Subject: Remote-controlled tracked brush mowers for our forest districts

We look after young plantations on steep public land. Crews now clear weeds between the trees by hand, in summer heat and on slopes where people fall. We want a remote-controlled tracked brush mower without a seat, and will buy 100 a year by open tender. Each target is checked on delivery.

It works between planted rows and travels on our trailers, so it may be at most 1.5 m wide, 3.0 m long and 1,300 kg. Depot doors limit it to 2.3 m high, with everything fitted. It should cut at least 1.0 m wide through grass, vines and woody shoots up to 30 mm thick. Stubble stays under 50 mm, with a second, different height for stony ground. The cutter must lift 250 mm clear of the ground, also with 100 kg of cut brush lying on it.

The ground slopes up to 30 degrees. The machine must climb, turn and stand there, press on the soil with no more than 25 kPa on average, and clear 100 mm between its tracks. On the level it should travel at 1.2 m/s. We need two hours of hard cutting before it takes on energy again, on days of 30 °C, in dust and chaff.

The operator stands up to 80 m away. The machine must also drive set routes by itself, so it has to know its position and heading and see to all four sides. Our software partner writes the route program.

Workers and trees must be shielded from what it throws. If the radio link is lost, or someone presses stop, everything must halt and hold, and no single electrical fault may prevent that.

Our own crews do the daily checks and cleaning. They should need no tools, and should not have to take off the navigation equipment.

---

**1. What a 30-degree slope asks of the tracks**

I start from a working mass of 1,000 kg. The pieces add up to about 1,140 kg, and fuel, oil and coolant to some 50 kg more. I use 1,190 kg here, an estimate still to be weighed.
- Climbing takes 1,190 x 9.81 x sin 30° = 5.8 kN, or 2.9 kN a track.
- Turning there, at a friction of 0.7, takes 0.7 x 10.1 kN x 1.26 m / 4 = 2.2 kN m. Over the 0.97 m between the tracks that is 2.3 kN each.
- The harder-worked track pulls 5.2 kN. On the sprocket's 149 mm pitch radius that is 775 N m.
- At that friction a track grips only 0.7 x 10.1 kN / 2 = 3.5 kN, so it slips before the machine turns on the spot. The controller knows the slope from the computer's inertial unit and allows only wide arcs there; how wide has to be tested.

Each travel motor, with its 25:1 planetary hub, gives 700 N m rated and 1,100 peak. Climbing straight is continuous duty. In a wide turn uphill, grip limits a track to 3.5 kN x 149 mm = 520 N m, which is within the rated torque. Tracks 230 mm wide with 1,260 mm on the ground press 11.7 kN / 0.58 m² = 20 kPa.

**2. Diesel and oil, not a battery**

Two hours at 27.5 kW is 55 kWh, or some 370 kg of battery at 0.15 kWh/kg. Taking out engine, pumps, cooler and fuel saves about 220 kg. The machine would then weigh 1,340 kg before any electric motor or inverter, so it would miss 1,300. A three-cylinder diesel drives one stack of pumps: one for each track, one for the rotor and one for the cylinders. The rotor pump is limited to 20 kW, which leaves about 4 kW for the tracks.

**3. A flail across the front, not a disc**

A 1 m disc needs a deck over 1 m deep. The flail's hood is 0.51 m deep, so the disc would stretch the machine from 2.63 m to about 3.2 m. The flail also throws mostly along the direction of travel, where a hood, a chain curtain and a rubber rear flap can catch it.

Twenty-two hammers 64 mm wide, 50 mm apart, sweep 21 x 50 + 64 = 1,114 mm. They are staggered round the rotor so that their pulls and couples cancel. At 2,745 rpm the tips run at 53 m/s. A hammer of about 0.8 kg pulls some 8.5 kN, which puts 27 MPa of shear on its M16 bolt. The hammers are 42CrMo4: only the edge is hardened, so the eye stays tough.

**4. The rotor motor above the rotor, not at its end**

A motor in line with the rotor would add its 190 mm and an 84 mm coupling outside the end plate. With this cut the head would be 656 + 608 + 84 + 190 = 1,538 mm wide, which is too much. A cut of 1.0 m would fit, but the motor would still stick out beside it, where it hits trees. So the motor sits over the hood and turns a jackshaft inside a cross tube. A triple SPA belt steps the speed up by 185/155. Motor, tube and shaft slide as one unit, 30 mm down to lay the belt on and 35 mm up to tension it.

**5. A head that floats on skids**

Holding a fixed height from the chassis would dig in or leave stubble at every hump. Instead, two 20 mm S355 arms let the head follow the ground on skids. An accumulator at 22 bar carries about two thirds of its weight. Two rows of skid holes give cuts of 19 and 41 mm.

Lifting takes about 250 kg x 9.81 x 0.8 m = 2.0 kN m for the head and 0.7 kN m for the brush. Two 50 mm cylinders at 80 bar, on their shortest lever of 120 mm, give 2 x 15.7 kN x 0.12 m = 3.8 kN m. Load-holding valves keep the head up. A burst hose would still drop it, so two 25 mm steel pins hold the raised arms whenever someone works under it. With the engine off, they are pushed in from the side, over the tracks, through the tub's walls and into the arms. Turned round, they are stowed in the same holes. One pin alone could take the 2.7 kN m: on its lever of 110 mm that is 24.5 kN, which bends it to about 24,500 x 25 / 1,534 = 400 MPa. Its 42CrMo4, quenched and tempered, yields at 650. That is the load at rest: the arm's hole is 5 mm wider than the pin, and the shock as the head drops through that play has to be worked out.

**6. Mud, wood and stones in the tracks**

The chassis is a folded 6 mm tub on two box beams, with a bolted track unit on each side. Eight rollers run outside the tracks' guide horns. Rollers and idlers have sealed bearings behind triple-lip mud seals, on hardened collars. The idler yields 20 mm against a spring preloaded to 9.2 kN. In reverse the track pulls the idler with about twice its grip. On level ground, at a friction of 0.7, that is 2 x 0.7 x 5.8 = 8.1 kN, so the preload holds there. Across a 30-degree slope the lower track carries more than 9.2 / (2 x 0.7) = 6.6 kN, so at full grip its idler can yield. A stronger spring, or a limit on the pull in reverse, has to be worked out.

**7. Clean air, and tanks that work on a slope**

The fan draws through a 2 mm mesh screen in the tail and blows out at the front, so chaff isn't drawn over the exhaust. Its blades reverse to clear the screen. For 30 kW of heat, 1 m³/s of air warms by 26 K. The fuel tank's floor falls to the pick-up in its middle. The oil breather stands in the middle of the tank's roof.

**8. Position, heading and sight**

Two antennas stand on the centre line, 1,248 mm apart. An error of 10 mm between them turns the heading by 0.46 degrees. Side by side on the 600 mm wide frame, it would be about twice that. The frame is 30 x 30 slotted aluminium profile, which needs only sawing, drilling and tapping. Four cameras look forward, back, left and right.

**9. A stop with two channels**

Stop button and radio each break two relays, whose contacts are in series. When either relay opens, the solenoids drop: pumps centre, spring brakes close, valves hold the cylinders and fuel is cut. Hoses and leads to the head pass close to the lift pivot, so lifting only bends them.

**Making, at 100 a year**

- Plate and sheet: laser-cut, folded and welded, so there are no press tools. Track frames are S235 for their tight bends; hood, arms and end plates are S355.
- Shafts, hubs and housings: turned. Bearing seats that welding would distort are ground afterwards.
- Hammers: 2,200 a year justify forging dies; the shape has 6 degrees of draft.
- Nose, tail and top cover: vacuum-formed ASA. One tail forming is cut into two covers and a hatch.
- Fuel tank: rotomoulded HDPE. Mast box: injection-moulded ASA with 1 degree of draft.
- Bought: engine, pumps, motors, cylinders, valves, tracks, bearings, cooler, cameras, receiver and computer.

**Assembly and service**

1. Weld and paint the chassis, track frames, lift frame, hood, flap and rotor.
2. Build the track units, bolt them on, and lay the tracks on with the idlers back.
3. Pin on the lift frame and its cylinders, and stow the lock pins.
4. Fit the cooler. Lower the engine with its pumps ahead of its place, then slide it back so that the fan enters the shroud.
5. Add tanks, battery, controller, hoses and harness.
6. Build the head aside and bolt it to the arms with four M16 bolts.
7. Fit hoops, nose and sensor frame, then the service covers.

Thumb screws hold the doors, top cover, tail covers, tail hatch, chaff screen and stowed lock pins.

**Check against the brief**

- Width 1,361 mm, length about 2,640 mm at most, height 2,037 mm: met.
- Mass: an estimated 1,190 kg with full tanks, against 1,300; not shown until a machine is weighed.
- Cutting width 1,114 mm; stubble 19 or 41 mm: met on level ground.
- Shoots of 30 mm: to be tested with the front flap fully down.
- Lift: met, about 285 mm clear at the rear flap, with the brush on.
- Climbing at 30 degrees: met on torque, at 2.9 kN x 149 mm = 430 of 700 N m. Turning on the spot there: missed on grip. Wide arcs aren't shown yet, and the buyer has still to say whether they will do. Grip, tipping and brake hold: to be tested. The engine's maker has to confirm its lubrication at that tilt.
- Ground pressure 20 kPa on average: met. Clearance 118 mm, under the hose guards: met.
- Speed 1.5 m/s: met. Cutting hard up a 30-degree slope, 4 kW allows about 0.6 m/s.
- Two hours: met by calculation. At 0.25 kg/kWh it burns 8.2 l/h, and 20 of the tank's 22 l are usable: 2.4 h.
- Cooling at 30 °C, radio range, position and heading, sight to all four sides and route driving: to be tested.
- Thrown objects: missed, as nothing proves the front flap down. With the flap raised, the chains end 130 to 165 mm above the ground, depending on the skids' setting. Fully down, they end within 20 mm of the ground, but shoots may feed in worse. The controller runs the rotor only in float, once the head has had time to sink onto its skids and the lift's tilt sensor, read against the computer's inertial unit, shows that no forgotten lock pin holds it up; it drives the flap down first and doesn't raise it while the rotor turns. Brush can still hold the flap open, so a switch must prove it fully down. The switch's place, its lead along the head's hoses and its input on the controller have to be worked out. What gets past the closed flap is to be tested.
- Halt and hold on stop or a lost link, also after any single electrical fault: to be tested, with the time the rotor takes to run down; two channels are provided.
- Daily checks and cleaning by hand: met for fuel, hydraulic oil, coolant, air cleaner and chaff screen. Chaff gathers under the two tail covers too, so thumb screws hold them: met there. Reading the engine's oil level is to be tested. Missed under the nose, which covers battery and fuse box and gathers chaff as well: it needs a tool, and comes off only after the sensor frame. It must be split to come off by hand below that frame; where to cut it, and what then carries the lamp and the cut edges, has to be worked out.

Weak spots still open:
- In reverse across a 30-degree slope, the lower track's idler can yield at full grip. Section 6 names the two ways to mend it.
- When the tracks push one skid against a stump, the hood beside the hitch reaches an estimated 330 MPa of its 355 MPa yield. That is too close for an estimate: the hood must be thicker there, or the hitch lug longer.
- A side load of 4.4 kN on the head puts an estimated 180 MPa in one arm, and at most 180 x 98 / 68 = 260 MPa on average beside its 30 mm lock hole. The hole's edge sees more, and may yield a little. A ring welded round it, or a thicker arm, has to be sized.
- A hard sideways blow on an idler can leave a small set in the S235 track frame. Its slotted front end needs stiffening, which isn't drawn yet.

To the buyer: the model that follows has neither the flap's switch nor the split nose yet. We won't release it until both are in and the weak spots are mended, and until they, the wide turns, the lock pins, the rotor's lock on float and tilt, and the tail covers are tested.

design.py (build123d, millimetres) builds the pieces and their assembly, and ends with product, the parts list, where each made piece names the folder of its shop programs. Its other words: bodies: what moves as one, the first standing still; joins: how the copies of a body hold; joints: a tree, each at 0 in the pose drawn; stops: copies that meet at the end of a range; loops: pins that close a linkage; couples: gears, screws, belts and cables; springs: their two ends; cables: drawn only; order: each copy with the way it comes from, and how far; show: about six seconds of the product at work; yearly: how many are made in a year; spec: the ratings, loads, sizes and flows of such a product; drives: what moves each axis; tools: tool points with their payload. Part 1 of 6:

FILE: design.py
"""Tracked forestry flail mower with an autonomy frame.

Millimetres and degrees. z is up, the head points to -y, and the machine's left is +x.
A diesel drives a stack of pumps; these drive two travel motors, the rotor motor and three cylinders.
"""

import functools
import math

from build123d import *


# Clearance holes, ISO 273 medium. A hole at a thread's own diameter is tapped.
CLEAR = {3: 3.4, 4: 4.5, 5: 5.5, 6: 6.6, 8: 9, 10: 11, 12: 13.5, 16: 17.5}
LEAD_IN = 0.8
# Interference of a bearing in its ground seat (M6) and on a ground journal (m5), and the play of a keyed hub (H7/g6)
SEAT_FIT, JOURNAL_FIT, HUB_PLAY = 0.02, 0.015, 0.04
SEAT_PLAY, PILOT_PLAY = 0.03, 0.05  # an outer ring that slides in its seat (G6), and a pilot in its register

# Tracks: 230 x 72 x 48 links
TRACK_X, TRACK_W, TRACK_PITCH, TRACK_LINKS = 485, 230, 72, 48
TEETH = 13
PITCH_R = TEETH * TRACK_PITCH / (2 * math.pi)
WHEEL_Y = (TRACK_LINKS - TEETH) * TRACK_PITCH / 4
WHEEL_R, BELT_T, LUG_H, HORN_H, HORN_GAP = 140, 30, 25, 28, 44
WHEEL_Z = WHEEL_R + BELT_T + LUG_H
SPROCKET_T, SPROCKET_R, SPROCKET_PCD, DRUM_D = 20, 164, 186, 154
MOTOR_PILOT, MOTOR_PCD, MOTOR_BOLTS, MOTOR_PLATE_T = 140, 176, 8, 25
ROLLER_R, ROLLER_W, WAIST_D, WAIST_W = 55, 128, 52, 88  # the guide horns pass in the waist
ROLLER_BEARING, IDLER_BEARING = (20, 47, 14), (25, 52, 15)  # 6204-2RS and 6205-2RS
ROLLER_SEAL, IDLER_SEAL, SEAL_ROOM = (28, 47, 7), (32, 52, 7), 8  # triple-lip mud seals, and the depth of seat before each bearing
ROLLER_L, ROLLER_NOSE_D, COLLAR_GAP = ROLLER_W + 2 * SEAL_ROOM, 58, 1
ROLLER_Z = BELT_T + LUG_H + ROLLER_R
ROLLER_YS = [-375 + 205 * k for k in range(4)]
FRAME_W, FRAME_T, FRAME_Z, FRAME_Y = 150, 8, (142, 270), (-680, 440)
ROLLER_PLATE_T, ROLLER_PLATE_BOLTS = 8, [(y, 164) for y in (-425, -272, -95, 138, 284)]
IDLER_T, IDLER_HUB_L, IDLER_HUB_D, YOKE_T, YOKE_Y, YOKE_PLAY = 25, 94, 70, 15, -460, 2
YOKE_W, YOKE_H, YOKE_R, YOKE_TIP, YOKE_BACK = FRAME_W - 2 * (FRAME_T + YOKE_PLAY), 60, 23, 30, YOKE_Y + WHEEL_Y
IDLER_SPAN = YOKE_W - 2 * YOKE_T
AXLE_SET_BACK = 0.5  # each axle ends inside its collars, so that its bolts clamp them and the inner rings
IDLER_TRAVEL, IDLER_SLIDE = (-18, 34), (36, 30, 12)  # forward to tension the track, back to lay it on
# Recoil spring, 287 N/mm: 9.2 kN as fitted, which is more than the track's grip asks in reverse, and 15 kN at the stop
SPRING_WIRE, SPRING_D, SPRING_COILS, SPRING_FREE, SPRING_L, RECOIL = 18, 90, 10, 312, 280, 20
SPRING_Y, SPRING_SEAT_T, SPRING_SEAT_BORE, SPRING_SPIGOT, TAIL_ROD_D = -330, 10, 20.5, (52, 20), 20
TENSION_Y, TENSION_T = SPRING_Y + SPRING_L + SPRING_SEAT_T, 20
FRAME_END_Y, NUT_PLATE_T = 430, 12
MOTOR_LAP_Y, MOTOR_GUSSET_Y, MOTOR_GUSSET_T = 365, (390, 530), 6

# Chassis
TUB_X, TUB_T, TUB_Y, TUB_Z = 300, 6, (-600, 745), (250, 570)
FLOOR_Z, WALL_X = TUB_Z[0] + TUB_T, TUB_X - TUB_T
DECK_T = 5
DECK_Z = TUB_Z[1] + DECK_T
BEAM_YS, BEAM_W, BEAM_H, BEAM_WALL, BEAM_FLANGE_T = (-190, 190), 100, 60, 4, 15
BEAM_Z = TUB_Z[0] - BEAM_H / 2
BEAM_X = TRACK_X - FRAME_W / 2 - BEAM_FLANGE_T
BEAM_BOLTS = [(u, v) for u in (-80, 80) for v in (-17, 17)]
HOSE_PORT = [(315, 345), (480, 345), (480, 515), (315, 515)]
HOSE_GUARD, HOSE_GUARD_T, HOSE_GUARD_W = [(335, 320), (440, 118), (685, 118), (720, 175)], 4, 60
HOSE_GUARD_BOLTS = [(y, 298) for y in (400, 548, 696)]
REAR_PLATE_Y = 670

# Head lift
PIVOT = (-400, 470)
ARM_X, ARM_T, ARM_BOSS_L, ARM_BOSS_D, PIN_D, BUSH_D = 261, 20, 43, 58, 30, 36
BUSH_FLANGE_T, HITCH_SHIM, GREASE_WAY = 3, (17, 30, 3), (12, 10, 74)  # thread, its length, the hole's depth
BUSH_L = ARM_BOSS_L + BUSH_FLANGE_T
PIVOT_SHIM, FLAP_SHIM = (30, 42, 2), (20, 28, 2)  # DIN 988, picked from none to 4 thick to suit the two weldments
DOUBLER, DOUBLER_T = (280, 170), 10
PIVOT_BOSS_L, PIVOT_BOSS_D, PIVOT_BOLTS, PIVOT_THREAD_L, PIVOT_FLANGE_T = 50, 88, [(-31, 0), (31, 0)], 16, 8
CROSS_TUBE, CROSS_TUBE_D = (-790, 400), 80
RAM_X, RAM_BASE, RAM_EYE, RAM_EYE_W, RAM_PIN_D, RAM_LUG_T = 215, (-290, 310), (-705, 335), 40, 25, 12
HITCH_BOLTS = [(-905, 395), (-975, 490)]
LIFT_RANGE, LIFT_STROKE, TILT_SENSOR = (-12, 20), 85, (-570, 455)
# Lock pins hold the raised arms: distance from the pivot, pin, hole in the arm, flange, seat, and the thumb screw's place
LOCK_R, LOCK_PIN_D, LOCK_EYE_D, LOCK_FLANGE, LOCK_SEAT_T, LOCK_SCREW = 110, 25, 30, (70, 3), 20, (27, 0)

# Flail head. Its pieces are drawn about the rotor's axis.
ROTOR = (-1150, 285)
END_X, END_T, HOOD_T = 598, 10, 5
END_OUT = END_X + END_T
HOOD_TOP = 227
HOOD = [(208, -130), (208, 65), (133, 172), (-20, HOOD_TOP), (-282, HOOD_TOP), (-298, 182)]
HITCH_X, HITCH_T = ARM_X + ARM_T + HITCH_SHIM[2], 12
HITCH_TOE_Y, HITCH_TOE_H = HOOD[3][0] - 8, 10  # past the hood's top fold, with room for its weld behind the cover's foot
ROTOR_D, ROTOR_WALL, STUB_X, NECK_D, JOURNAL_D, JOURNAL_SLOT = 140, 8, 584, 55, 45, 48
ROTOR_X, STUB_FLANGE_T, STUB_SPIGOT_L = 570, 8, 14  # each stub's flange butts on the tube's end
ROTOR_SEAT = ROTOR_D - 2 * ROTOR_WALL + 0.8  # the tube's bore is trued to this for the stubs' spigots
RELIEF_W, RELIEF_DEPTH = 2, 0.3
SKIRT_X = END_X - 3  # a skirt runs on over each bearing housing, so that vines can't reach the journals
# Where each hammer stands round the rotor, in 22nds of a turn: their pulls cancel, and so do the couples of these
HAMMER_PLACES = [0, 11, 18, 7, 14, 3, 10, 21, 6, 17, 2, 13, 20, 9, 16, 5, 12, 1, 8, 19, 4, 15]
HAMMERS, HAMMER_PITCH = len(HAMMER_PLACES), 50  # the end hammers' bolts pass the vine strippers by 12
HAMMER_PIN_R, TIP_R, HAMMER_BOSS_W, HAMMER_W, HAMMER_LUG_T, HAMMER_BUSH_D = 105, 185, 36, 64, 10, 24
HAMMER_GAP, HAMMER_BOSS_D, HAMMER_BORE, HAMMER_DRAFT = HAMMER_BOSS_W + 2, 44, HAMMER_BUSH_D + 0.5, 6
HAMMER_EDGE, HAMMER_KNEE = (TIP_R - HAMMER_PIN_R - 1.5, 23), 55  # the dies part from the knee to the edge
HOUSING_PILOT, HOUSING_PCD, HOUSING_D, HOUSING_FLANGE_T, ROTOR_BEARING_X = 100, 140, 164, 16, 592
BEARING_COVER_T, BEARING_COVER_BORE = 4, 64
END_FLOAT = 2  # each shaft's left bearing is located, and its right one may slide this far each way
ROTOR_BEARING, JACK_BEARING = (45, 85, 28), (35, 62, 14)  # BS2-2209-2RS and 6007-2RS
JACK = (45, 320)
JACK_TUBE_D, JACK_TUBE_WALL, JACK_TUBE_X, JACK_PLATE_X, JACK_PLATE_T = 70, 8, (172, 636), 240, 10
JACK_SPAN, JACK_SLEEVE, CIRCLIP = (190, 616), (35.2, 42, 10), (65, 2, 2.15)  # shoulders; DIN 472 groove, ring, groove width
JACK_FLANGE_D, JACK_FLANGE_T, JACK_BOSS_D, JACK_BOLTS = 146, 12, 100, [(-60, 0), (60, 0)]
BELL_X, BELL_L, BELL_D, BELL_FLANGE_T, KEY_HOLE = 66, 120, 94, 16, 8
BELT_TAKE_UP = (-30, 35)  # down to lay the belt on, and up to tension it, ISO 155
JACK_SCREW_X, JACK_SCREW_L, JACK_BLOCK_Z, JACK_BLOCK_T = 627, 120, 196, 20
REAR_FLAP_Z, REAR_FLAP_T, FLAP_STRIP_T, REAR_FLAP_BOLTS = (-206, -85), 8, 4, [(190 * k, -105) for k in range(-3, 4)]
SAE_A = (82.55, 106.4)  # two-bolt flange: pilot, bolt spacing
SAE_B = (101.6, 146)
PULLEY_X, PULLEY_W, PULLEY_HUB, GROOVE_PITCH = 640, 50, 36, 15  # three SPA grooves, ISO 4183
JACK_PULLEY, ROTOR_PULLEY = (185, 30, 8, 3.3), (155, 40, 12, 3.3)  # datum diameter, bore, key width, keyway depth
KEY_L = 28  # DIN 6885 A
CASE = [(130, -55), (218, 315), (190, 410), (115, 458), (-15, 461), (-78, 402), (-122, 205), (-112, -55), (-55, -112), (70, -112)]
CASE_T, CASE_W, CASE_POSTS = 3, 89, [(-62, 385), (175, 290), (-88, 150), (135, 110)]
TOWER_RIM_W, TOWER_RIM_START = 40, (220, 230)
CASE_POST_D, CASE_POST_THREAD = 18, (8, 18)
# The skid's sole rises to its toe, as the head pitches down to mow
SKID, RUNNER_W, RUNNER_T = [(232, -127), (150, -200), (-130, -185), (-205, -125)], 58, 6
SKID_T, SKID_BOLTS, END_FOOT = 8, [(-135, -105), (-95, -135), (105, -135), (185, -85)], -180
SKID_DROP = 25  # a second row of holes raises the cut from 19 to 41
COVER_X, COVER_T = 280, 2
COVER = [(105, 402), (105, 436), (0, 447), (-185, 443), (-225, 410), (-286, HOOD_TOP + 2)]
COVER_BOLTS = [(s * 297, y) for s in (-1, 1) for y in (-208, -60)]
COVER_LUG_BOLT, COVER_LUG_T, HOOD_RIB_X, HOOD_RIB_T = (55, 252), 6, 286, 8
STIFFENER_Y, STIFFENER_T, STIFFENER_SCREWS = 40, 6, [(150 * k, 0) for k in (-1, 0, 1)]
STRIPPER_BOLT, BELT_GUIDE = (-56, 106), (-85, 245)
FLAP_PIVOT, FLAP_X, FLAP_T, CHEEK_T, FLAP_PIN_D = (-255, 180), 610, 4, 10, 20
FLAP_ROOT, FLAP_L, FLAP_RISE, LIP_D, LIP_X = (-308, 225), 298, 8, 40, 630
FLAP_RAM_X, FLAP_RAM_BASE, FLAP_RAM_EYE, FLAP_EYE_W, FLAP_RAM_PIN_D, FLAP_LUG_T = -50, (-70, 372), (-352, 258), 42, 16, 8
FLAP_RANGE, FLAP_STROKE = (0, 35), 56
CURTAIN, CURTAIN_ROD_D, STRANDS, STRAND_PITCH, HANGER_XS = (-510, 212), 12, 46, 26, (-208, 208)
LINK_WIRE, LINK_PITCH, LINK_W, LINKS = 6, 29, 25, 8

# Body
HOOP_YS, HOOP_X, HOOP_KNEE, HOOP_TOP, HOOP_D, HOOP_R = (-400, 300), 545, 845, 1005, 35, 90
HOOP_FOOT_T, HOOP_BOLTS = 10, [(-52, -18), (-52, 18)]
BODY_Y = sum(HOOP_YS) / 2
ROOF_Z, SIDE_X = HOOP_TOP - HOOP_D / 2, HOOP_X - HOOP_D / 2
PANEL_T, PANEL_L, DOOR_EDGE_X, TAB_T, TAB_REACH, TAB_TOE = 1.5, 658, 250, 6, 42, 12
DOOR_SCREW_X, DOOR_SCREW_Z, ROOF_SCREW_X = 290, 660, 205
SHELL_T, SHELL_Z, RIM_Y = 3, 600, HOOP_YS[0] - 20
NOSE_Y, ROOF_FALL, SIDE_TAPER, CHEEK_LEAN = -778, 4, 4, 4
NOSE_SCREW_X, NOSE_SCREW_Z = 325, 622
CHEEK_SCREW_X = 465  # at the tail only
LAMP_Y, LAMP_Z, LAMP_SCREW_X, LAMP_PLATE_T = -598, 940, 55, 2
STOP_BUTTON, KEY_SWITCH = (332, 95), (290, 145)  # on the right tail cover's roof
HATCH_X, HATCH_Z, HATCH_SCREW_X, HATCH_SCREW_Z, SEAM = 235, 788, 150, 801, 2  # the hatch passes between the rear posts
HATCH_SCREWS = [(s * HATCH_SCREW_X, HATCH_SCREW_Z) for s in (-1, 1)]
ROOF_SEAM_Y = 106  # the top cover ends ahead of the computer, so that it lifts straight off
COWL_X, COWL_Y, COWL_Z = 230, (-335, 30), 1158
BULKHEAD_Y, BULKHEAD_T, SHELF_BOLTS = -690, 4, [(s * 318, y) for s in (-1, 1) for y in (-580, -480)]
BULKHEAD_X, BULKHEAD_TOP, BULKHEAD_LIP, SHELF_END = ARM_X - 6, 862, 19, -455  # the raised arms pass beside it
BRACE_X, BRACE_TOP = 250, 750  # the wall rings at 32 to 39 Hz, above the track links' 21 and below the rotor's 46
SHELF_PORTS, SHELF_PORT_D = [(x, -535) for x in (-185, 0, 185)], 110
GROMMET_D, GROMMET_WAYS = 22, [(u, v) for v in (3.5, -3.5) for u in (3.5, -3.5)]
BOX_AT, BOX_SIZE, BOX_T = (-112, 768), (166, 116, 56), 1.5
BOX_SCREWS = [(u, v) for u in (-55, 55) for v in (-70, 70)]
BOX_WALL, BOX_WALL_T, BOX_SEAL, BOX_SEAL_SET = (140, 96), 2, (156, 108, 6), 4  # the foam is squeezed from 6 to 4
BOARD_LIFT, BOARD_T, BOARD_PORTS = 18, 1.6, [(-38, 0), (0, 0), (38, 0)]
SHROUD, SOCKET_SCREWS, PLUG_BACK = (24, 42, 22), [(0, -29), (0, 29)], 50
SOCKET_CODES, SOCKET_KEY = {"A": -11, "B": 0, "C": 11}, (2.4, 1.6)  # where each coding's rib stands; its width and height
SOCKET_PIN_HOLE, SOCKET_PINS = 1.5, [(u, 2 * (n - 1) - 4 * k) for u, n in ((-4, 8), (0, 7), (4, 8)) for k in range(n)]
BOARD_SIZE, BOARD_R, BOARD_HOLES = (130, 84), 3, [(u, v) for u in (-60, 60) for v in (-37, 37)]

# Power pack
CRANK_Z, BELL_Y, ADAPTER_D, ADAPTER_T, ADAPTER_PCD, ADAPTER_SPIGOT = 450, -140, 320, 15, 290, (262, 5)
BRAKE_VALVE_AT, BRAKE_VALVE_T, BRAKE_VALVE_BOLTS = (-75, -270, 440), 36, [(-22, 0), (22, 0)]
MOUNT_H, MOUNTS = 45, [(x, y) for x in (-215, 215) for y in (-50, 255)]
COOLER_Y, COOLER_BOLTS = 585, [(x, y) for x in (-190, 190) for y in (-25, 25)]
FAN_Z, FAN_Y, FAN_D, FAN_GAP, FAN_HUB = 565, 428, 410, 13, (130, 72)
FAN_BOLTS, FAN_LEAD_Y = [(u, v) for u in (-21, 21) for v in (-21, 21)], 528
DUCT_X, DUCT_Y, DUCT_TOP, DUCT_T = 230, (COOLER_Y + 47, REAR_PLATE_Y), 784, 2
SCREEN_Z, SCREEN, SCREEN_RIM, SCREEN_BAR, SCREEN_T, MESH_T = 548, (464, 476), 22, 16, 2, 1
SCREEN_SCREWS = [(u, v) for u in (-219, 219) for v in (-170, 170)]
SHIELD_Z, SHIELD_T, SHIELD_BOLTS = 310, 1.5, [(130, 70), (130, 330)]  # above the crankshaft
TANK_X, TANK_Y, TANK_SIZE = 412, -50, (190, 500, 300)
SUMP_L, SUMP_SLOPE, CRADLE, CRADLE_T = 100, 22, (140, 215), 2  # the fuel tank's floor falls to its middle from both ends
OIL_AT, OIL_SIZE, OIL_CHAMFER, OIL_LEVEL = (402, -35), (230, 580, 340), (66, 55), 255  # 32 l of oil under 9 l of air
STRAP_W, STRAP_T, STRAP_R, STRAP_XS, STRAP_PLAY = 28, 2, 3, (-58, 58), 0.5
STRAP_PAD, STRAP_PAD_SET = (24, 120, 10), 8  # the rubber is squeezed from 10 to 8
BATTERY_AT, BATTERY_SIZE = (405, -525), (129, 238, 203)  # JIS B24
BATTERY_POSTS, POST_D, POST_H, FUSE_TAIL, FUSE_ARM, EARTH_TAIL = [(-42, -95), (-42, 95)], 15, 18, 55, 42, 30
SILENCER_AT, TAIL_PIPE, RECEIVER_AT, FUSE_BOX_AT = (395, 450), (-42, 68), (-390, 440), (-410, -530)
ACCUMULATOR_AT, BOTTLE_AT, BOTTLE_H = (-400, -400), (-400, 290), 220
VALVE_AT, VALVE_DEPTH, VALVE_BOLTS = (80, 750), 56, [(-45, -35), (45, -35), (0, 40)]
CLEANER_AT, CLEANER_Z, CLEANER_D, CLEANER_SEAT, SNORKEL_Z = (-110, -215), (860, 1130), 150, 952, 1060
TANK_BOLTS, OIL_BOLTS = [(u, v) for u in STRAP_XS for v in (-275, 275)], [(u, v) for u in (-70, 30) for v in (-310, 310)]
BATTERY_BOLTS, UNIT_BOLTS = [(0, -144), (0, 144)], [(0, -45), (0, 45)]

# Sensor frame, of 30 x 30 profile with 8 mm slots and an M8 core
BAR = 30
RAIL_Z, RAIL_X, POST_X, MAST_YS, MAST_TOP = 1093, 285, 256, (-548, 700), 2012
RAIL_TOP, END_RAIL_X = RAIL_Z + BAR / 2, RAIL_X + BAR / 2
SPINE_L, COMPUTER_Y, COMPUTER_BOLT_X = 250, 205, 55
STRUT_ANGLE, STRUT_TOP, PROW_ANGLE, PROW_X = 31, 1458, 49, 276
LINK_SPAN, STRUT_FOOT_SCREW, APEX_SCREW_Z, PROW_SCREW, SPINE_SCREWS, CORNER_SCREW = 60, 30, 1510, 60, (50, 115), 50
REAR_MAST_FOOT, GUSSET_T, BAR_HOLE = 1360, 8, 8.5
DISC_D, DISC_T, ANTENNA_SCREW_R = 250, 3, 23
TIE_BAND, TIE_ZS = (4.8, 1.3), {"Front": (1215, 1935), "Rear": (1935,)}
MAST_BOX_Z, MAST_BOX, MAST_PLATE_H, MAST_PLATE_T = 1755, (116, 140, 71), 230, 8
MAST_PLATE_SCREW, RECEIVER_SCREW_X = 95, 30
CAMERA, CAMERA_WALL, CAMERA_RISE, FRONT_CAMERA_RISE, KNUCKLE_D, KNUCKLE_T, CAMERA_SCREW_Y = (84, 78, 92), 10, 54, 138, 70, 12, 14
SIDE_CAMERA_Y, SIDE_CAMERA_Z, FRONT_CAMERA_Z, REAR_CAMERA_Z = -375, 1146, 1325, 1575
SIDE_CAMERA_TILT, FRONT_CAMERA_TILT, REAR_CAMERA_TILT = 42, 18, 62

UP, DOWN, LEFT, RIGHT, FORE, AFT = (0, 0, 1), (0, 0, -1), (1, 0, 0), (-1, 0, 0), (0, -1, 0), (0, 1, 0)
STAND = (Align.CENTER, Align.CENTER, Align.MIN)
HANG = (Align.CENTER, Align.CENTER, Align.MAX)


# ---------------------------------------------------------------- Sketch helpers


def polar(r, degrees):
    return r * math.cos(math.radians(degrees)), r * math.sin(math.radians(degrees))


def circle_of(diameter, count, start=0):
    return [polar(diameter / 2, start + 360 * k / count) for k in range(count)]


def moved(points, by):
    return [(p[0] + by[0], p[1] + by[1]) for p in points]


def on_head(point):
    """A (y, z) of the machine, as seen from the rotor's axis."""
    return point[0] - ROTOR[0], point[1] - ROTOR[1]


def bearing_of(a, b):
    return math.degrees(math.atan2(b[1] - a[1], b[0] - a[0]))


def upward_face(edges):
    face = Face(Wire(edges))
    return face if face.normal_at().Z > 0 else Face(Wire([edge.reversed() for edge in edges[::-1]]))


def outline(*corners, r=0):
    """A polygon of (u, v) or (u, v, radius) corners; r rounds those that name no radius."""
    spots = [Vector(c[0], c[1]) for c in corners]
    edges, runs = [], []
    for k, here in enumerate(spots):
        radius = corners[k][2] if len(corners[k]) > 2 else r
        back, on = (spots[k - 1] - here).normalized(), (spots[(k + 1) % len(spots)] - here).normalized()
        half = math.radians(back.get_angle(on)) / 2
        reach = radius / math.tan(half)
        runs.append((here + back * reach, here + (back + on).normalized() * (radius / math.sin(half) - radius),
                     here + on * reach) if radius else (here,))
    for run, following in zip(runs, runs[1:] + runs[:1]):
        if len(run) == 3:
            edges.append(Edge.make_three_point_arc(*run))
        if (following[0] - run[-1]).length > 1e-6:
            edges.append(Edge.make_line(run[-1], following[0]))
    return upward_face(edges)


def around(*circles):
    """The outline of a band laid anticlockwise round circles (u, v, radius); a negative radius is a hollow."""
    normals = [bearing_of(a, b) - math.degrees(math.acos((a[2] - b[2]) / math.dist(a[:2], b[:2])))
               for a, b in zip(circles, circles[1:] + circles[:1])]
    touch = lambda c, angle: Vector(c[0], c[1]) + Vector(*polar(c[2], angle))
    edges = []
    for k, c in enumerate(circles):
        start, end = normals[k - 1], normals[k]
        turn = (end - start) % 360 if c[2] > 0 else -((start - end) % 360)
        edges.append(Edge.make_three_point_arc(touch(c, start), touch(c, start + turn / 2), touch(c, end)))
        edges.append(Edge.make_line(touch(c, end), touch(circles[(k + 1) % len(circles)], end)))
    return upward_face(edges)


def folded(line, t, r):
    """The section of a folded sheet: line is one of its faces, the metal lies to the left, and r is the inside radius."""
    spots = [Vector(*p) for p in line]
    ways = [(b - a).normalized() for a, b in zip(spots, spots[1:])]
    lefts = [Vector(-w.Y, w.X) for w in ways]
    near, far = [(*line[0], 0)], [(*tuple(spots[0] + lefts[0] * t)[:2], 0)]
    for k in range(1, len(line) - 1):
        turns_left = ways[k - 1].cross(ways[k]).Z > 0
        mitre = (lefts[k - 1] + lefts[k]) * (t / (1 + lefts[k - 1].dot(lefts[k])))
        near.append((*line[k], r + t * turns_left))
        far.append((*tuple(spots[k] + mitre)[:2], r + t * (not turns_left)))
    return outline(*near, (*line[-1], 0), (*tuple(spots[-1] + lefts[-1] * t)[:2], 0), *far[::-1])


def holes(points, d):
    with Locations(*points):
        Circle(d / 2, mode=Mode.SUBTRACT)


def slots(points, travel, d, angle=0):
    with Locations(*points):
        SlotCenterToCenter(travel, d, rotation=angle, mode=Mode.SUBTRACT)


def drill(plane, points, d, depth):
    """Holes into the face that plane lies on."""
    with Locations(*[plane * Pos(*p) for p in points]):
        Cylinder(d / 2, depth, align=HANG, mode=Mode.SUBTRACT)


def tap(plane, points, d, depth, drilled=None):
    """Blind tapped holes: the thread to depth, then the tap drill and its point."""
    core, drilled = TAP_DRILL[d] / 2, drilled or depth + d / 2
    drill(plane, points, d, depth)
    drill(plane, points, 2 * core, drilled)
    with Locations(*[plane * Pos(*p, -drilled) * Rot(180, 0, 0) for p in points]):
        Cone(core, 0, 0.6 * core, align=STAND, mode=Mode.SUBTRACT)


TAP_DRILL = {3: 2.5, 4: 3.3, 5: 4.2, 6: 5, 8: 6.8, 10: 8.5, 12: 10.2, 16: 14}


def turned(*corners):
    """Half a section about z, of (diameter, z) or (diameter, z, chamfer) corners."""
    spots, points = [Vector(c[0] / 2, c[1]) for c in corners], []
    for k, here in enumerate(spots):
        cut = corners[k][2] if len(corners[k]) > 2 else 0
        neighbours = (spots[k - 1], spots[(k + 1) % len(spots)]) if cut else ()
        points += [here + (n - here).normalized() * cut for n in neighbours] or [here]
    return Plane.XZ * outline(*[(p.X, p.Y) for p in points])


def block(x, y, z, r=0, mode=Mode.ADD):
    """A box between the given limits, its upright edges rounded by r."""
    plan = outline((x[0], y[0]), (x[1], y[0]), (x[1], y[1]), (x[0], y[1]), r=r)
    extrude(Pos(0, 0, z[0]) * plan, z[1] - z[0], dir=UP, mode=mode)


def boss(start, way, d, length, mode=Mode.ADD):
    with Locations(Plane(start, z_dir=way)):
        Cylinder(d / 2, length, align=STAND, mode=mode)


def across(x, at=(0, 0)):
    """The plane across the machine at x: its u is y, its v is z, and it faces left."""
    return Plane((x, *at), x_dir=AFT, z_dir=LEFT)


def facing(point, way):
    """A plane at point that faces way; its u lies along y if way is mostly along x, and along x if not."""
    way = Vector(way).normalized()
    u = Vector(AFT) if abs(way.X) > 0.6 else Vector(LEFT)
    return Plane(point, x_dir=u - way * u.dot(way), z_dir=way)


def facet(point, bearing, rise):
    """A plane that faces bearing degrees left of straight ahead, and rise degrees above the level."""
    level, up = polar(1, rise)
    ahead, left = polar(level, bearing)
    return facing(point, (left, -ahead, up))


# ---------------------------------------------------------------- Standard parts

HEX = {6: (10, 4), 8: (13, 5.3), 10: (16, 6.4), 12: (18, 7.5), 16: (24, 10), 20: (30, 12.5)}  # across flats, head height
NUT = {8: (6.8, 9.5), 10: (8.4, 11.9), 12: (10.8, 14.9), 16: (14.8, 19.1), 20: (18, 22.8)}  # plain, with its nylon ring (ISO 7040)
CAP = {3: (5.5, 2.5), 4: (7, 3), 5: (8.5, 4), 8: (13, 6), 10: (16, 8)}  # head, key
BUTTON = {4: (7.6, 2.2, 2.5), 5: (9.5, 2.75, 3), 6: (10.5, 3.3, 4), 8: (14, 4.4, 5)}  # head, height, key


def hexagon(flats, z=0):
    return Pos(0, 0, z) * outline(*circle_of(flats / math.cos(math.pi / 6), 6))


def make_bolt(d, length):
    with BuildPart() as part:
        extrude(hexagon(HEX[d][0]), HEX[d][1])
        Cylinder(d / 2, length, align=HANG)
    return part.part


def make_cap_screw(d, length):
    with BuildPart() as part:
        Cylinder(CAP[d][0] / 2, d, align=STAND)
        Cylinder(d / 2, length, align=HANG)
        extrude(hexagon(CAP[d][1], d), -0.55 * d, mode=Mode.SUBTRACT)
    return part.part


def make_button_screw(d, length):
    head, height, key = BUTTON[d]
    with BuildPart() as part:
        revolve(Plane.XZ * outline((0, -length), (d / 2, -length), (d / 2, 0), (head / 2, 0), (head / 2, 0.2 * height),
                                   (0.36 * head, height, 0.3 * d), (0, height)), Axis.Z)
        extrude(hexagon(key, height), -0.6 * height, mode=Mode.SUBTRACT)
    return part.part


def make_set_screw(d, length):
    with BuildPart() as part:
        revolve(turned((0, -length), (d, -length, 0.1 * d), (d, 0), (0, 0)), Axis.Z)
        extrude(hexagon(d / 2), -0.7 * d, mode=Mode.SUBTRACT)
    return part.part


def make_thumb_screw():  # DIN 464, M6 x 8
    with BuildPart() as part:
        revolve(turned((0, -8), (6, -8), (6, 0), (12, 0), (12, 10), (24, 10, 0.5), (24, 15, 0.5), (0, 15)), Axis.Z)
    return part.part


def make_nut(d, locking=True):
    with BuildPart() as part:
        extrude(hexagon(HEX[d][0]), NUT[d][0])
        if locking:
            Cylinder(0.45 * HEX[d][0], NUT[d][1], align=STAND)
        Cylinder(d / 2, 3 * d, mode=Mode.SUBTRACT)
    return part.part


WELD_NUT_HOLE = 10.5


def make_weld_nut():  # DIN 929, M8
    with BuildPart() as part:
        extrude(hexagon(14), 6.5)
        Cylinder(WELD_NUT_HOLE / 2 - 0.1, 1.15, align=HANG)
        Cylinder(4, 20, mode=Mode.SUBTRACT)
    return part.part


def make_ring(bore, outside, width):
    with BuildPart() as part:
        revolve(turned((bore, 0), (outside, 0), (outside, width), (bore, width)), Axis.Z)
    return part.part


def make_bearing(size, inner):
    bore, outside, width = size
    race = bore + 0.32 * (outside - bore)
    ring = [(bore, 0, 0.6), (race, 0), (race, width), (bore, width, 0.6)] if inner else [(race + 0.6, 0), (outside, 0, 0.6),
            (outside, width, 0.6), (race + 0.6, width)]
    with BuildPart() as part:
        revolve(turned(*ring), Axis.Z)
    return part.part


def make_key(width, height):
    with BuildPart() as part:
        with BuildSketch():
            SlotOverall(KEY_L, width)
        extrude(amount=height)
    return part.part


def make_plug(bore, head, length):
    with BuildPart() as part:
        revolve(turned((0, -length), (bore, -length, 1), (bore, 0), (head, 0), (head, 3, 1.5), (0, 3)), Axis.Z)
    return part.part


def make_grommet(hole, sheet, ways, bore):
    with BuildPart() as part:
        revolve(turned((0, 2), (hole + 6, 2, 1), (hole + 6, 0), (hole, 0), (hole, -sheet), (hole + 1.6, -sheet),
                       (hole + 1.6, -sheet - 2, 0.7), (0, -sheet - 2)), Axis.Z)
        drill(Plane.XY.offset(2), ways, bore, sheet + 4)
    return part.part


def make_edge_trim():
    grown = lambda by: Face(outline(*HOSE_PORT, r=30).outer_wire().offset_2d(by))
    with BuildPart() as part:
        for by, z, t in ((3, 0, 2), (0, -TUB_T, TUB_T), (0.8, -TUB_T - 2, 2)):
            extrude(Pos(0, 0, z) * grown(by), t, dir=UP)
        extrude(Pos(0, 0, 2) * grown(-2), TUB_T + 4, dir=DOWN, mode=Mode.SUBTRACT)
    return part.part


def make_spacer(d, flats, length, stud):
    with BuildPart() as part:
        extrude(hexagon(flats), length)
        Cylinder(d / 2, stud, align=HANG)
        drill(Plane.XY.offset(length), [(0, 0)], d, 10)
    return part.part

# ---------------------------------------------------------------- Track units


def on_track(run):
    """The plane on the track's inner face, run millimetres of pitch line on from its rearmost point; it faces outward."""
    bend, straight = math.pi * PITCH_R, 2 * WHEEL_Y
    half, run = divmod((run + bend / 2) % (TRACK_LINKS * TRACK_PITCH), bend + straight)
    y, z = polar(1, math.degrees(min(run, bend) / PITCH_R) - 90)
    spot, sign = Vector(0, WHEEL_Y + WHEEL_R * y - max(run - bend, 0), WHEEL_R * z), 1 - 2 * half
    return Plane(spot * sign, x_dir=LEFT, z_dir=(0, y * sign, z * sign))


def make_track():
    edge = TRACK_W / 2
    lug = extrude(Pos(0, 0, BELT_T - 4) * outline((20, -30), (62, -14), (edge, -14), (edge, 26), (58, 26), (20, 6)), LUG_H + 6, taper=14)
    horn = extrude(Pos(0, 0, 2) * outline((HORN_GAP / 2, -15), (HORN_GAP / 2 + 20, -15), (HORN_GAP / 2 + 20, 15), (HORN_GAP / 2, 15)),
                   -HORN_H - 1, taper=8)
    with BuildPart() as part:
        with BuildSketch(Plane.YZ):
            SlotCenterToCenter(2 * WHEEL_Y, 2 * (WHEEL_R + BELT_T))
            SlotCenterToCenter(2 * WHEEL_Y, 2 * WHEEL_R, mode=Mode.SUBTRACT)
        extrude(amount=edge, both=True)
        windows = [on_track(k * TRACK_PITCH) for k in range(TRACK_LINKS)]
        cores = [on_track((k + 0.5) * TRACK_PITCH) for k in range(TRACK_LINKS)]
        add([p * lug for p in cores] + [p * mirror_x(lug) for p in windows] + [p * h for p in cores for h in (horn, mirror_x(horn))])
        extrude(Plane.YZ * around((WHEEL_Y, 0, WHEEL_Z), (-WHEEL_Y, 0, WHEEL_Z)), TRACK_W, both=True, mode=Mode.INTERSECT)
        with Locations(*windows):
            Box(30, 42, 2 * BELT_T + 10, mode=Mode.SUBTRACT)
    return part.part


def mirror_x(shape):
    return shape.mirror(Plane.YZ)


def make_track_frame(side):
    half, (low, top), (front, rear) = FRAME_W / 2, FRAME_Z, FRAME_Y
    with BuildPart() as part:
        extrude(Plane.XZ.offset(-rear) * folded([(half, low), (half, top), (-half, top), (-half, low)], FRAME_T, 10), rear - front)
        block((-26, 26), (front - 20, -462), (top - 20, top + 1), 10, Mode.SUBTRACT)  # the idler's rim passes here
        with BuildSketch(Plane.YZ):
            add(outline((front, low), (front + 25, low), (front, low + 25)))
            with Locations((sum(IDLER_TRAVEL) / 2 - WHEEL_Y, WHEEL_Z)):
                RectangleRounded(IDLER_TRAVEL[1] - IDLER_TRAVEL[0] + IDLER_SLIDE[0], IDLER_SLIDE[1] + 0.6, 3)
            with Locations(*ROLLER_PLATE_BOLTS):
                Circle(CLEAR[10] / 2)
        extrude(amount=half, both=True, mode=Mode.SUBTRACT)
        drill(across(half), [p for y in BEAM_YS for p in moved(BEAM_BOLTS, (y, BEAM_Z))], CLEAR[12], FRAME_T)
        # Window for the grease gun
        extrude(across(half) * outline((-382, 184), (-308, 184), (-308, 230), (-382, 230), r=12), -FRAME_W, mode=Mode.SUBTRACT)
        if side > 0:
            mirror(about=Plane.YZ, mode=Mode.REPLACE)
    return part.part


def make_motor_plate():  # its neck is as high as the frame and both gussets
    tail, low, top = MOTOR_LAP_Y - WHEEL_Y, FRAME_Z[0] - MOTOR_GUSSET_T - WHEEL_Z, FRAME_Z[1] + MOTOR_GUSSET_T - WHEEL_Z
    with BuildPart() as part:
        with BuildSketch():
            add(outline((tail, low, 10), (-175, low, 60), (-85, -108, 60), (108, -108, 105), (108, 108, 105), (-85, 108, 60), (-150, top, 60),
                        (tail, top, 10)))
            holes([(0, 0)], MOTOR_PILOT + 0.3)
            holes(circle_of(MOTOR_PCD, MOTOR_BOLTS, 22.5), CLEAR[12])
        extrude(amount=MOTOR_PLATE_T)
    return part.part


def make_motor_gusset():
    """One lies on the frame's end and one under it. They box it in, and carry the sprocket's overhang across the neck"""
    (front, tip), end = MOTOR_GUSSET_Y, FRAME_Y[1]
    with BuildPart() as part:
        extrude(outline((0, front), (FRAME_W, front, 5), (FRAME_W, end, 5), (62, end + 8, 25), (3, tip), (0, tip)), MOTOR_GUSSET_T)
    return part.part


def frame_inside(low):
    """The section inside a track frame from that height up, about the tensioner's axis."""
    half, top = FRAME_W / 2 - FRAME_T - 0.4, FRAME_Z[1] - FRAME_T - WHEEL_Z
    return outline((-half, low - WHEEL_Z), (half, low - WHEEL_Z), (half, top, 11), (-half, top, 11))


def make_tension_plate():
    with BuildPart() as part:
        with BuildSketch():
            add(frame_inside(FRAME_Z[0] + 8))
            holes([(0, 0)], TAIL_ROD_D + 1)
        extrude(amount=TENSION_T)
    return part.part


def make_frame_end_plate():  # closes the frame where the motor plate leans on it
    with BuildPart() as part:
        extrude(frame_inside(FRAME_Z[0] + 8), FRAME_T)
    return part.part


def make_nut_plate():
    with BuildPart() as part:
        with BuildSketch():
            add(outline((-100, -35), (100, -35), (100, 31), (-100, 31), r=8))
            holes(BEAM_BOLTS, 12)
        extrude(amount=NUT_PLATE_T)
    return part.part


def make_idler_yoke():  # the axle's bolts draw its long legs shut
    half = YOKE_W / 2
    with BuildPart() as part:
        extrude(folded([(half, -YOKE_TIP), (half, YOKE_BACK), (-half, YOKE_BACK), (-half, -YOKE_TIP)], YOKE_T, YOKE_R), YOKE_H / 2,
                both=True)
        drill(across(half), [(0, 0)], CLEAR[12], YOKE_W)
        drill(facing((0, YOKE_BACK, 0), AFT), [(0, 0)], CLEAR[12], YOKE_T)
    return part.part


def make_idler_slide():  # carries the idler in the frame's slot
    with BuildPart() as part:
        with BuildSketch():
            RectangleRounded(*IDLER_SLIDE[:2], 3)
            holes([(0, 0)], CLEAR[12])
        extrude(amount=IDLER_SLIDE[2])
    return part.part


TAIL_ROD_THREAD = (TENSION_Y + TENSION_T - YOKE_Y - 4, 70)  # where it starts, and its length


def make_tension_cylinder():
    """z = 0 on the yoke. Grease sets the track's tension; the nut on the tail rod holds the spring's preload"""
    flange, (body, spigot), end = SPRING_Y - YOKE_Y, SPRING_SPIGOT, sum(TAIL_ROD_THREAD)
    stop = flange + SPRING_L - spigot - RECOIL
    with BuildPart() as part:
        revolve(turned((30.1, 36), (body, 36, 2), (body, flange - 10), (SPRING_D, flange - 10, 2), (SPRING_D, flange), (body, flange),
                       (body, flange + spigot, 3), (30, flange + spigot), (30, stop), (TAIL_ROD_D, stop), (TAIL_ROD_D, end, 1.5), (0, end),
                       (0, flange - 10), (30.1, flange - 10)), Axis.Z)
        boss((body / 2 - 3, 0, flange - 20), LEFT, 16, 18)  # fill and bleed valve
        boss((body / 2, 0, flange - 20), LEFT, 6.5, 26)
    return part.part


def make_tension_piston():
    with BuildPart() as part:
        Cylinder(15, 84, align=STAND)
        drill(facing((0, 0, 0), DOWN), [(0, 0)], 12, 20)
    return part.part


def make_recoil_spring():
    return make_ring(SPRING_D - 2 * SPRING_WIRE, SPRING_D, SPRING_L)


def make_spring_seat():
    (d, length), bore = SPRING_SPIGOT, SPRING_SEAT_BORE
    with BuildPart() as part:
        revolve(turned((bore, 0), (SPRING_D, 0, 1), (SPRING_D, SPRING_SEAT_T), (d, SPRING_SEAT_T), (d, SPRING_SEAT_T + length, 3),
                       (bore, SPRING_SEAT_T + length)), Axis.Z)
    return part.part


def make_roller_plate():
    with BuildPart() as part:
        with BuildSketch():
            add(outline((-470, 182), (-470, 110), (-425, 68), (262, 68), (298, 100), (298, 182), (-115, 182), (-130, 155), (-235, 155),
                        (-250, 182), r=10))
            holes([(y, ROLLER_Z) for y in ROLLER_YS] + ROLLER_PLATE_BOLTS, CLEAR[10])
            slots([(-305, 108), (170, 108)], 30, 22, 90)  # mud drains
        extrude(amount=ROLLER_PLATE_T)
    return part.part


def hub_bore(bearing, length):
    """The corners of a bore with a seat for a bearing and its seal at each end, from the top down."""
    seat, floor = bearing[1] - SEAT_FIT, length / 2 - SEAL_ROOM - bearing[2]
    upper = [(seat, length / 2, LEAD_IN), (seat, floor), (bearing[1] - 7, floor)]
    return upper + [(c[0], -c[1], *c[2:]) for c in upper[::-1]]


def make_roller_blank():
    upper = [(2 * ROLLER_R, ROLLER_W / 2, 1.5), (ROLLER_NOSE_D, ROLLER_W / 2), (ROLLER_NOSE_D, ROLLER_L / 2, 0.5)]
    with BuildPart() as part:
        revolve(turned(*[(c[0], -c[1], *c[2:]) for c in upper[::-1]], *upper, *hub_bore(ROLLER_BEARING, ROLLER_L)), Axis.Z)
    return part.part


WAIST_CHAMFER = 1.5


def make_roller():  # its two treads run on the unbroken rubber outside the guide horns
    half, rim, c = WAIST_W / 2, 2 * ROLLER_R, WAIST_CHAMFER
    flank = [(WAIST_D, half), (rim - 2 * c, half), (rim + 2 * c, half + 2 * c)]
    with BuildPart() as part:
        add(make_roller_blank())
        revolve(turned(*flank, *[(d, -z) for d, z in flank[::-1]]), Axis.Z, mode=Mode.SUBTRACT)
    return part.part


def make_axle(bearing, hub, span, thread):
    d, bar, shoulder, end = bearing[0], {20: 25, 25: 30}[bearing[0]], hub / 2 - SEAL_ROOM - bearing[2], span / 2 - AXLE_SET_BACK
    with BuildPart() as part:
        revolve(turned((0, -end), (d, -end, LEAD_IN), (d, -shoulder), (bar, -shoulder), (bar, shoulder), (d, shoulder), (d, end, LEAD_IN),
                       (0, end)), Axis.Z)
        for way in (1, -1):
            tap(facing((0, 0, way * end), (0, 0, way)), [(0, 0)], thread, 2 * thread + 2)
    return part.part


def make_roller_axle():
    return make_axle(ROLLER_BEARING, ROLLER_L, FRAME_W, 10)


def make_idler_axle():
    return make_axle(IDLER_BEARING, IDLER_HUB_L, IDLER_SPAN, 12)


def make_collar(bearing, seal, width):
    """Its stem bears on the inner ring and is the seal's hard, ground track; its flange covers the hub's end"""
    bore, stem, rim, flange = bearing[0] + 0.2, seal[0], seal[1] + 11, SEAL_ROOM + COLLAR_GAP
    with BuildPart() as part:
        revolve(turned((bore, 0), (stem, 0, LEAD_IN), (stem, flange), (rim, flange), (rim, width, 0.5), (bore, width)), Axis.Z)
    return part.part


def make_roller_collar():
    return make_collar(ROLLER_BEARING, ROLLER_SEAL, (FRAME_W - ROLLER_L) / 2 + SEAL_ROOM)


def make_idler_collar():
    return make_collar(IDLER_BEARING, IDLER_SEAL, (IDLER_SPAN - IDLER_HUB_L) / 2 + SEAL_ROOM)


def make_mud_seal(shaft, seat, width):  # its lips are drawn as they lie on the collar
    lips = [corner for z in (width - 1, width - 3.2, width - 5.4)
            for corner in ((shaft + 5, z), (shaft, z + 0.8), (shaft, z + 0.2), (shaft + 5, z - 1.2))]
    with BuildPart() as part:
        revolve(turned((shaft + 5, 0), (seat, 0, 0.5), (seat, width), (shaft + 5, width), *lips), Axis.Z)
    return part.part


def make_idler_hub():
    end, face = IDLER_HUB_L / 2, -IDLER_T / 2
    with BuildPart() as part:
        revolve(turned((IDLER_HUB_D + 8, -end, 1), (IDLER_HUB_D + 8, face), (IDLER_HUB_D, face), (IDLER_HUB_D, end, 1),
                       *hub_bore(IDLER_BEARING, IDLER_HUB_L)), Axis.Z)
    return part.part


def make_idler_disc():
    with BuildPart() as part:
        with BuildSketch():
            Circle(WHEEL_R)
            holes([(0, 0)], IDLER_HUB_D + 0.3)
            holes(circle_of(172, 6), 56)
        extrude(amount=IDLER_T)
    return part.part

def make_sprocket():
    with BuildPart() as part:
        with BuildSketch():
            Circle(WHEEL_R)
            with PolarLocations(0, TEETH):
                add(outline((WHEEL_R - 5, -19), (SPROCKET_R, -7, 4), (SPROCKET_R, 7, 4), (WHEEL_R - 5, 19)))
            holes([(0, 0)], DRUM_D + 0.4)
            holes(circle_of(SPROCKET_PCD, MOTOR_BOLTS), CLEAR[12])
        extrude(amount=SPROCKET_T)
    return part.part


DRUM_FACE = (FRAME_W - SPROCKET_T) / 2


def make_travel_motor():
    with BuildPart() as part:
        revolve(turned((0, -100), (134, -100, 8), (134, -MOTOR_PLATE_T), (MOTOR_PILOT, -MOTOR_PLATE_T), (MOTOR_PILOT, 0), (200, 0, 1),
                       (200, 28, 3), (110, 28), (110, 150), (0, 150)), Axis.Z)
        block((-70, -45), (-70, 70), (-101, -35), mode=Mode.SUBTRACT)
        for v in (-22, 22):
            boss((-45, v, -68), RIGHT, 26, 14)  # G1/2 ports
            boss((-45, 1.6 * v, -90), RIGHT, 14, 8)  # case drain and brake release
        drill(facing((0, 0, 0), DOWN), circle_of(MOTOR_PCD, MOTOR_BOLTS, 22.5), 12, 24)
    return part.part


def make_travel_drum():
    with BuildPart() as part:
        revolve(turned((110.1, 28.5), (DRUM_D, 28.5), (DRUM_D, DRUM_FACE - 18), (212, DRUM_FACE - 18, 2), (212, DRUM_FACE),
                       (DRUM_D, DRUM_FACE), (DRUM_D, 152, 4), (130, 152), (130, 158, 2), (0, 158), (0, 150.5), (110.1, 150.5)), Axis.Z)
        drill(Plane.XY.offset(DRUM_FACE), circle_of(SPROCKET_PCD, MOTOR_BOLTS), 12, 18)
    return part.part


# ---------------------------------------------------------------- Chassis


def make_tub():
    with BuildPart() as part:
        extrude(Plane.XZ.offset(-TUB_Y[1]) * folded([(-TUB_X, TUB_Z[1]), (-TUB_X, TUB_Z[0]), (TUB_X, TUB_Z[0]), (TUB_X, TUB_Z[1])], TUB_T,
                8), TUB_Y[1] - TUB_Y[0])
        drill(across(TUB_X), [PIVOT], 70.5, 2 * TUB_X)
        drill(across(TUB_X), [LOCK_HOLE], LOCK_PIN_D + 0.5, 2 * TUB_X)
        drill(across(TUB_X), HOSE_GUARD_BOLTS, CLEAR[8], 2 * TUB_X)
        extrude(Plane.YZ * outline(*HOSE_PORT, r=30), TUB_X, both=True, mode=Mode.SUBTRACT)
        drill(Plane.XY.offset(FLOOR_Z), MOUNTS + moved(COOLER_BOLTS, (0, COOLER_Y)), CLEAR[10], TUB_T)
        drill(Plane.XY.offset(FLOOR_Z), [(0, 60), (0, 490)], 60, TUB_T)  # sump plug and drain
    return part.part


def make_cross_beam():
    with BuildPart() as part:
        with BuildSketch(Plane.YZ):
            RectangleRounded(BEAM_W, BEAM_H, 2 * BEAM_WALL)
            RectangleRounded(BEAM_W - 2 * BEAM_WALL, BEAM_H - 2 * BEAM_WALL, BEAM_WALL, mode=Mode.SUBTRACT)
        extrude(amount=BEAM_X, both=True)
    return part.part


def make_beam_flange():
    with BuildPart() as part:
        with BuildSketch():
            add(outline((-102, -36), (102, -36), (102, 40), (-102, 40), r=8))
            holes(BEAM_BOLTS, CLEAR[12])
            holes([(0, 0)], 20)  # vent
        extrude(amount=BEAM_FLANGE_T)
    return part.part


def make_pump_guard():
    with BuildPart() as part:
        extrude(Plane.YZ * folded([(-655, 545), (-655, 340), (-590, FLOOR_Z), (-530, FLOOR_Z)], TUB_T, 8), 110, both=True)
    return part.part


def screen_windows(mode):
    """The four openings of the air inlet, 0.17 m2, about its middle."""
    width, height = [(size + SCREEN_BAR) / 2 - SCREEN_RIM for size in SCREEN]
    with GridLocations(width, height, 2, 2):
        RectangleRounded(width - SCREEN_BAR, height - SCREEN_BAR, 10, mode=mode)


def make_rear_plate():
    """Its middle stands up as the cooler's air inlet. Its ears point outward, so that the rear posts' screws lie in the open"""
    rear, half, root, top = REAR_PLATE_Y + DECK_T, SCREEN[0] / 2, DECK_Z - 20, HATCH_SCREW_Z + 13
    upright = [(half, root), (half, DUCT_TOP + DUCT_T), (HATCH_SCREW_X + 45, DUCT_TOP + DUCT_T), (HATCH_SCREW_X + 20, top)]
    with BuildPart() as part:
        extrude(Plane.YZ * folded([(TUB_Y[1] - 8, DECK_Z), (REAR_PLATE_Y, DECK_Z), (REAR_PLATE_Y, FLOOR_Z)], DECK_T, 8), WALL_X - 0.5,
                both=True)
        block((-half - DECK_T, half + DECK_T), (REAR_PLATE_Y, TUB_Y[1]), (root, DECK_Z), mode=Mode.SUBTRACT)
        extrude(Plane.XZ.offset(-rear) * outline(*upright, *[(-x, z) for x, z in upright[::-1]]), DECK_T, dir=FORE)
        for s in (-1, 1):
            extrude(Plane.XZ.offset(-rear) * outline((s * WALL_X, FLOOR_Z), (s * (WALL_X - 12), FLOOR_Z), (s * WALL_X, FLOOR_Z + 12)),
                    DECK_T, dir=FORE, mode=Mode.SUBTRACT)
        with BuildSketch(facing((0, REAR_PLATE_Y, SCREEN_Z), FORE)):
            screen_windows(Mode.ADD)
        extrude(amount=-DECK_T, mode=Mode.SUBTRACT)
        drill(facing((0, REAR_PLATE_Y, 0), FORE), moved(SCREEN_SCREWS, (0, SCREEN_Z)) + HATCH_SCREWS, 6, DECK_T)
        drill(Plane.XY.offset(DECK_Z), [(s * POST_X, MAST_YS[1]) for s in (-1, 1)], CLEAR[8], DECK_T)
    return part.part


def make_screen_frame():  # the mesh is spot-welded to it
    with BuildPart() as part:
        with BuildSketch():
            RectangleRounded(*SCREEN, 8)
            screen_windows(Mode.SUBTRACT)
            holes(SCREEN_SCREWS, PANEL_HOLE)
        extrude(amount=SCREEN_T)
    return part.part


def make_screen_mesh():
    with BuildPart() as part:
        with BuildSketch():
            RectangleRounded(*SCREEN, 8)
            with GridLocations(25, 25, 16, 17):
                Rectangle(20, 20, mode=Mode.SUBTRACT)
            holes(SCREEN_SCREWS, PANEL_HOLE)
        extrude(amount=MESH_T)
    return part.part


def make_duct_side():  # the duct lets the fan draw only through the screen
    with BuildPart() as part:
        block(DUCT_Y, (FLOOR_Z, DUCT_TOP), (0, DUCT_T))
    return part.part


def make_duct_roof():
    with BuildPart() as part:
        block((-DUCT_X, DUCT_X), DUCT_Y, (0, DUCT_T))
    return part.part


def make_hose_guard_side():
    with BuildPart() as part:
        with BuildSketch():
            add(outline(HOSE_GUARD[0], *[(*p, 9) for p in HOSE_GUARD[1:3]], HOSE_GUARD[3], (HOSE_GUARD[3][0], HOSE_GUARD[0][1], 10)))
            holes(HOSE_GUARD_BOLTS, CLEAR[8])
        extrude(amount=HOSE_GUARD_T)
    return part.part


def make_hose_guard_shoe():  # a ramp ahead of the travel motor's hoses, and a floor under them
    with BuildPart() as part:
        extrude(folded(HOSE_GUARD, HOSE_GUARD_T, 5), HOSE_GUARD_W)
    return part.part


def hoop_bolts(side, y):
    return [(side * (HOOP_X + u), y + v) for u, v in HOOP_BOLTS]


def make_deck(side):
    plan = [(WALL_X - 6, -600), (380, -690), (435, -690), (500, -640), (522, -450), (570, -440), (570, 340), (522, 350), (490, 570),
            (WALL_X - 6, 610)]
    with BuildPart() as part:
        with BuildSketch():
            add(outline(*[(side * x, y) for x, y in plan], r=10))
            holes([p for y in HOOP_YS for p in hoop_bolts(side, y)], CLEAR[10])
            holes([p for p in SHELF_BOLTS if p[0] * side > 0], CLEAR[8])
            if side > 0:
                holes(moved(BATTERY_BOLTS, BATTERY_AT) + moved(UNIT_BOLTS, SILENCER_AT) + moved(OIL_BOLTS, OIL_AT), CLEAR[8])
                slots(moved([(TAIL_PIPE[0], TAIL_PIPE[1] + 60)], SILENCER_AT), 120, 50, 90)  # the tail pipe slides in from behind
                holes(moved([OIL_DRAIN], OIL_AT), PORT_D + 14)
            else:
                holes(moved(UNIT_BOLTS, RECEIVER_AT) + moved(UNIT_BOLTS, FUSE_BOX_AT) + moved(TANK_BOLTS, (-TANK_X, TANK_Y)), CLEAR[8])
                holes([(x + v, y) for x, y in (ACCUMULATOR_AT, BOTTLE_AT) for _, v in UNIT_BOLTS], CLEAR[8])
        extrude(amount=DECK_T)
    return part.part


# ---------------------------------------------------------------- Head lift


def make_pivot_boss():
    with BuildPart() as part:
        revolve(turned((70, 0, 1), (70, TUB_T), (PIVOT_BOSS_D, TUB_T), (PIVOT_BOSS_D, PIVOT_BOSS_L, 1), (PIN_D, PIVOT_BOSS_L, LEAD_IN),
                       (PIN_D, 0, LEAD_IN)), Axis.Z)
        tap(Plane.XY.offset(PIVOT_BOSS_L), PIVOT_BOLTS, 8, PIVOT_THREAD_L)
    return part.part


def make_pivot_doubler():  # welded to the boss and all round to the tub's wall, it takes the pin's moment
    with BuildPart() as part:
        with BuildSketch():
            SlotOverall(*DOUBLER)
            holes([(0, 0)], PIVOT_BOSS_D + 0.4)
            holes([polar(LOCK_R, 190 - LIFT_RANGE[1])], LOCK_PIN_D + 0.5)
        extrude(amount=DOUBLER_T)
    return part.part


# The hole in the arm, as it is drawn, and the one in the wall, which it meets when the head is up
LOCK_EYE, LOCK_HOLE = moved([polar(LOCK_R, 190 - turn) for turn in (0, LIFT_RANGE[1])], PIVOT)


def make_lock_seat():  # on the doubler; it deepens the pin's hole
    with BuildPart() as part:
        with BuildSketch():
            add(outline((-20, -20), (38, -20), (38, 20), (-20, 20), r=8))
            holes([(0, 0)], LOCK_PIN_D + 0.5)
            holes([LOCK_SCREW], 6)
        extrude(amount=LOCK_SEAT_T)
    return part.part


def make_lock_pin():
    """z = 0 on its seat. Stowed, its short end stands in the wall; turned round, its long end reaches through the arm"""
    d, (rim, t), face = LOCK_PIN_D, LOCK_FLANGE, TUB_X + DOUBLER_T + LOCK_SEAT_T
    short, tip = face - WALL_X - 2, t + face - ARM_X - 1
    with BuildPart() as part:
        revolve(turned((0, -short), (d, -short, 2), (d, 0), (rim, 0), (rim, t), (d, t), (d, tip, 2), (0, tip)), Axis.Z)
        drill(Plane.XY.offset(t), [LOCK_SCREW], PANEL_HOLE, t)
    return part.part


GREASE_OUTLET, PIVOT_PIN_D = (PIVOT_FLANGE_T + 4 - GREASE_WAY[2], 4), PIN_D - 0.1  # z and diameter of the cross hole


def make_pivot_pin_blank():
    length, d = PIVOT_BOSS_L + PIVOT_SHIM[2] + BUSH_L + 2, PIVOT_PIN_D
    with BuildPart() as part:
        revolve(turned((0, -length), (d, -length, 1.5), (d, 0), (78, 0), (78, PIVOT_FLANGE_T, 1), (0, PIVOT_FLANGE_T)), Axis.Z)
    return part.part


def make_pivot_pin():
    (thread, length, depth), (z, d), face = GREASE_WAY, GREASE_OUTLET, Plane.XY.offset(PIVOT_FLANGE_T)
    with BuildPart() as part:
        add(make_pivot_pin_blank())
        drill(face, PIVOT_BOLTS, CLEAR[8], PIVOT_FLANGE_T)
        tap(face, [(0, 0)], thread, length, depth)
        boss((0, -PIN_D, z), AFT, d, 2 * PIN_D, Mode.SUBTRACT)
    return part.part


def make_grease_nipple():
    with BuildPart() as part:
        extrude(hexagon(14), 5)
        revolve(turned((0, -7), (GREASE_WAY[0], -7), (GREASE_WAY[0], 1), (5, 1), (5, 9), (6.5, 10), (6.5, 14, 1.5), (0, 14)), Axis.Z)
    return part.part


def make_arm_boss():
    with BuildPart() as part:
        revolve(turned((ARM_BOSS_D, 0, 1), (ARM_BOSS_D, ARM_BOSS_L, 1), (BUSH_D, ARM_BOSS_L, LEAD_IN), (BUSH_D, 0, LEAD_IN)), Axis.Z)
    return part.part


def make_pivot_bush():  # its flange takes the thrust, and its play what two weldments are out of line
    seat, bore = BUSH_D + 0.08, PIN_D + 0.4
    with BuildPart() as part:
        revolve(turned((seat, 0, LEAD_IN), (seat, ARM_BOSS_L), (48, ARM_BOSS_L), (48, BUSH_L, 0.5), (bore, BUSH_L, 0.5), (bore, 0, 0.5)),
                Axis.Z)
    return part.part
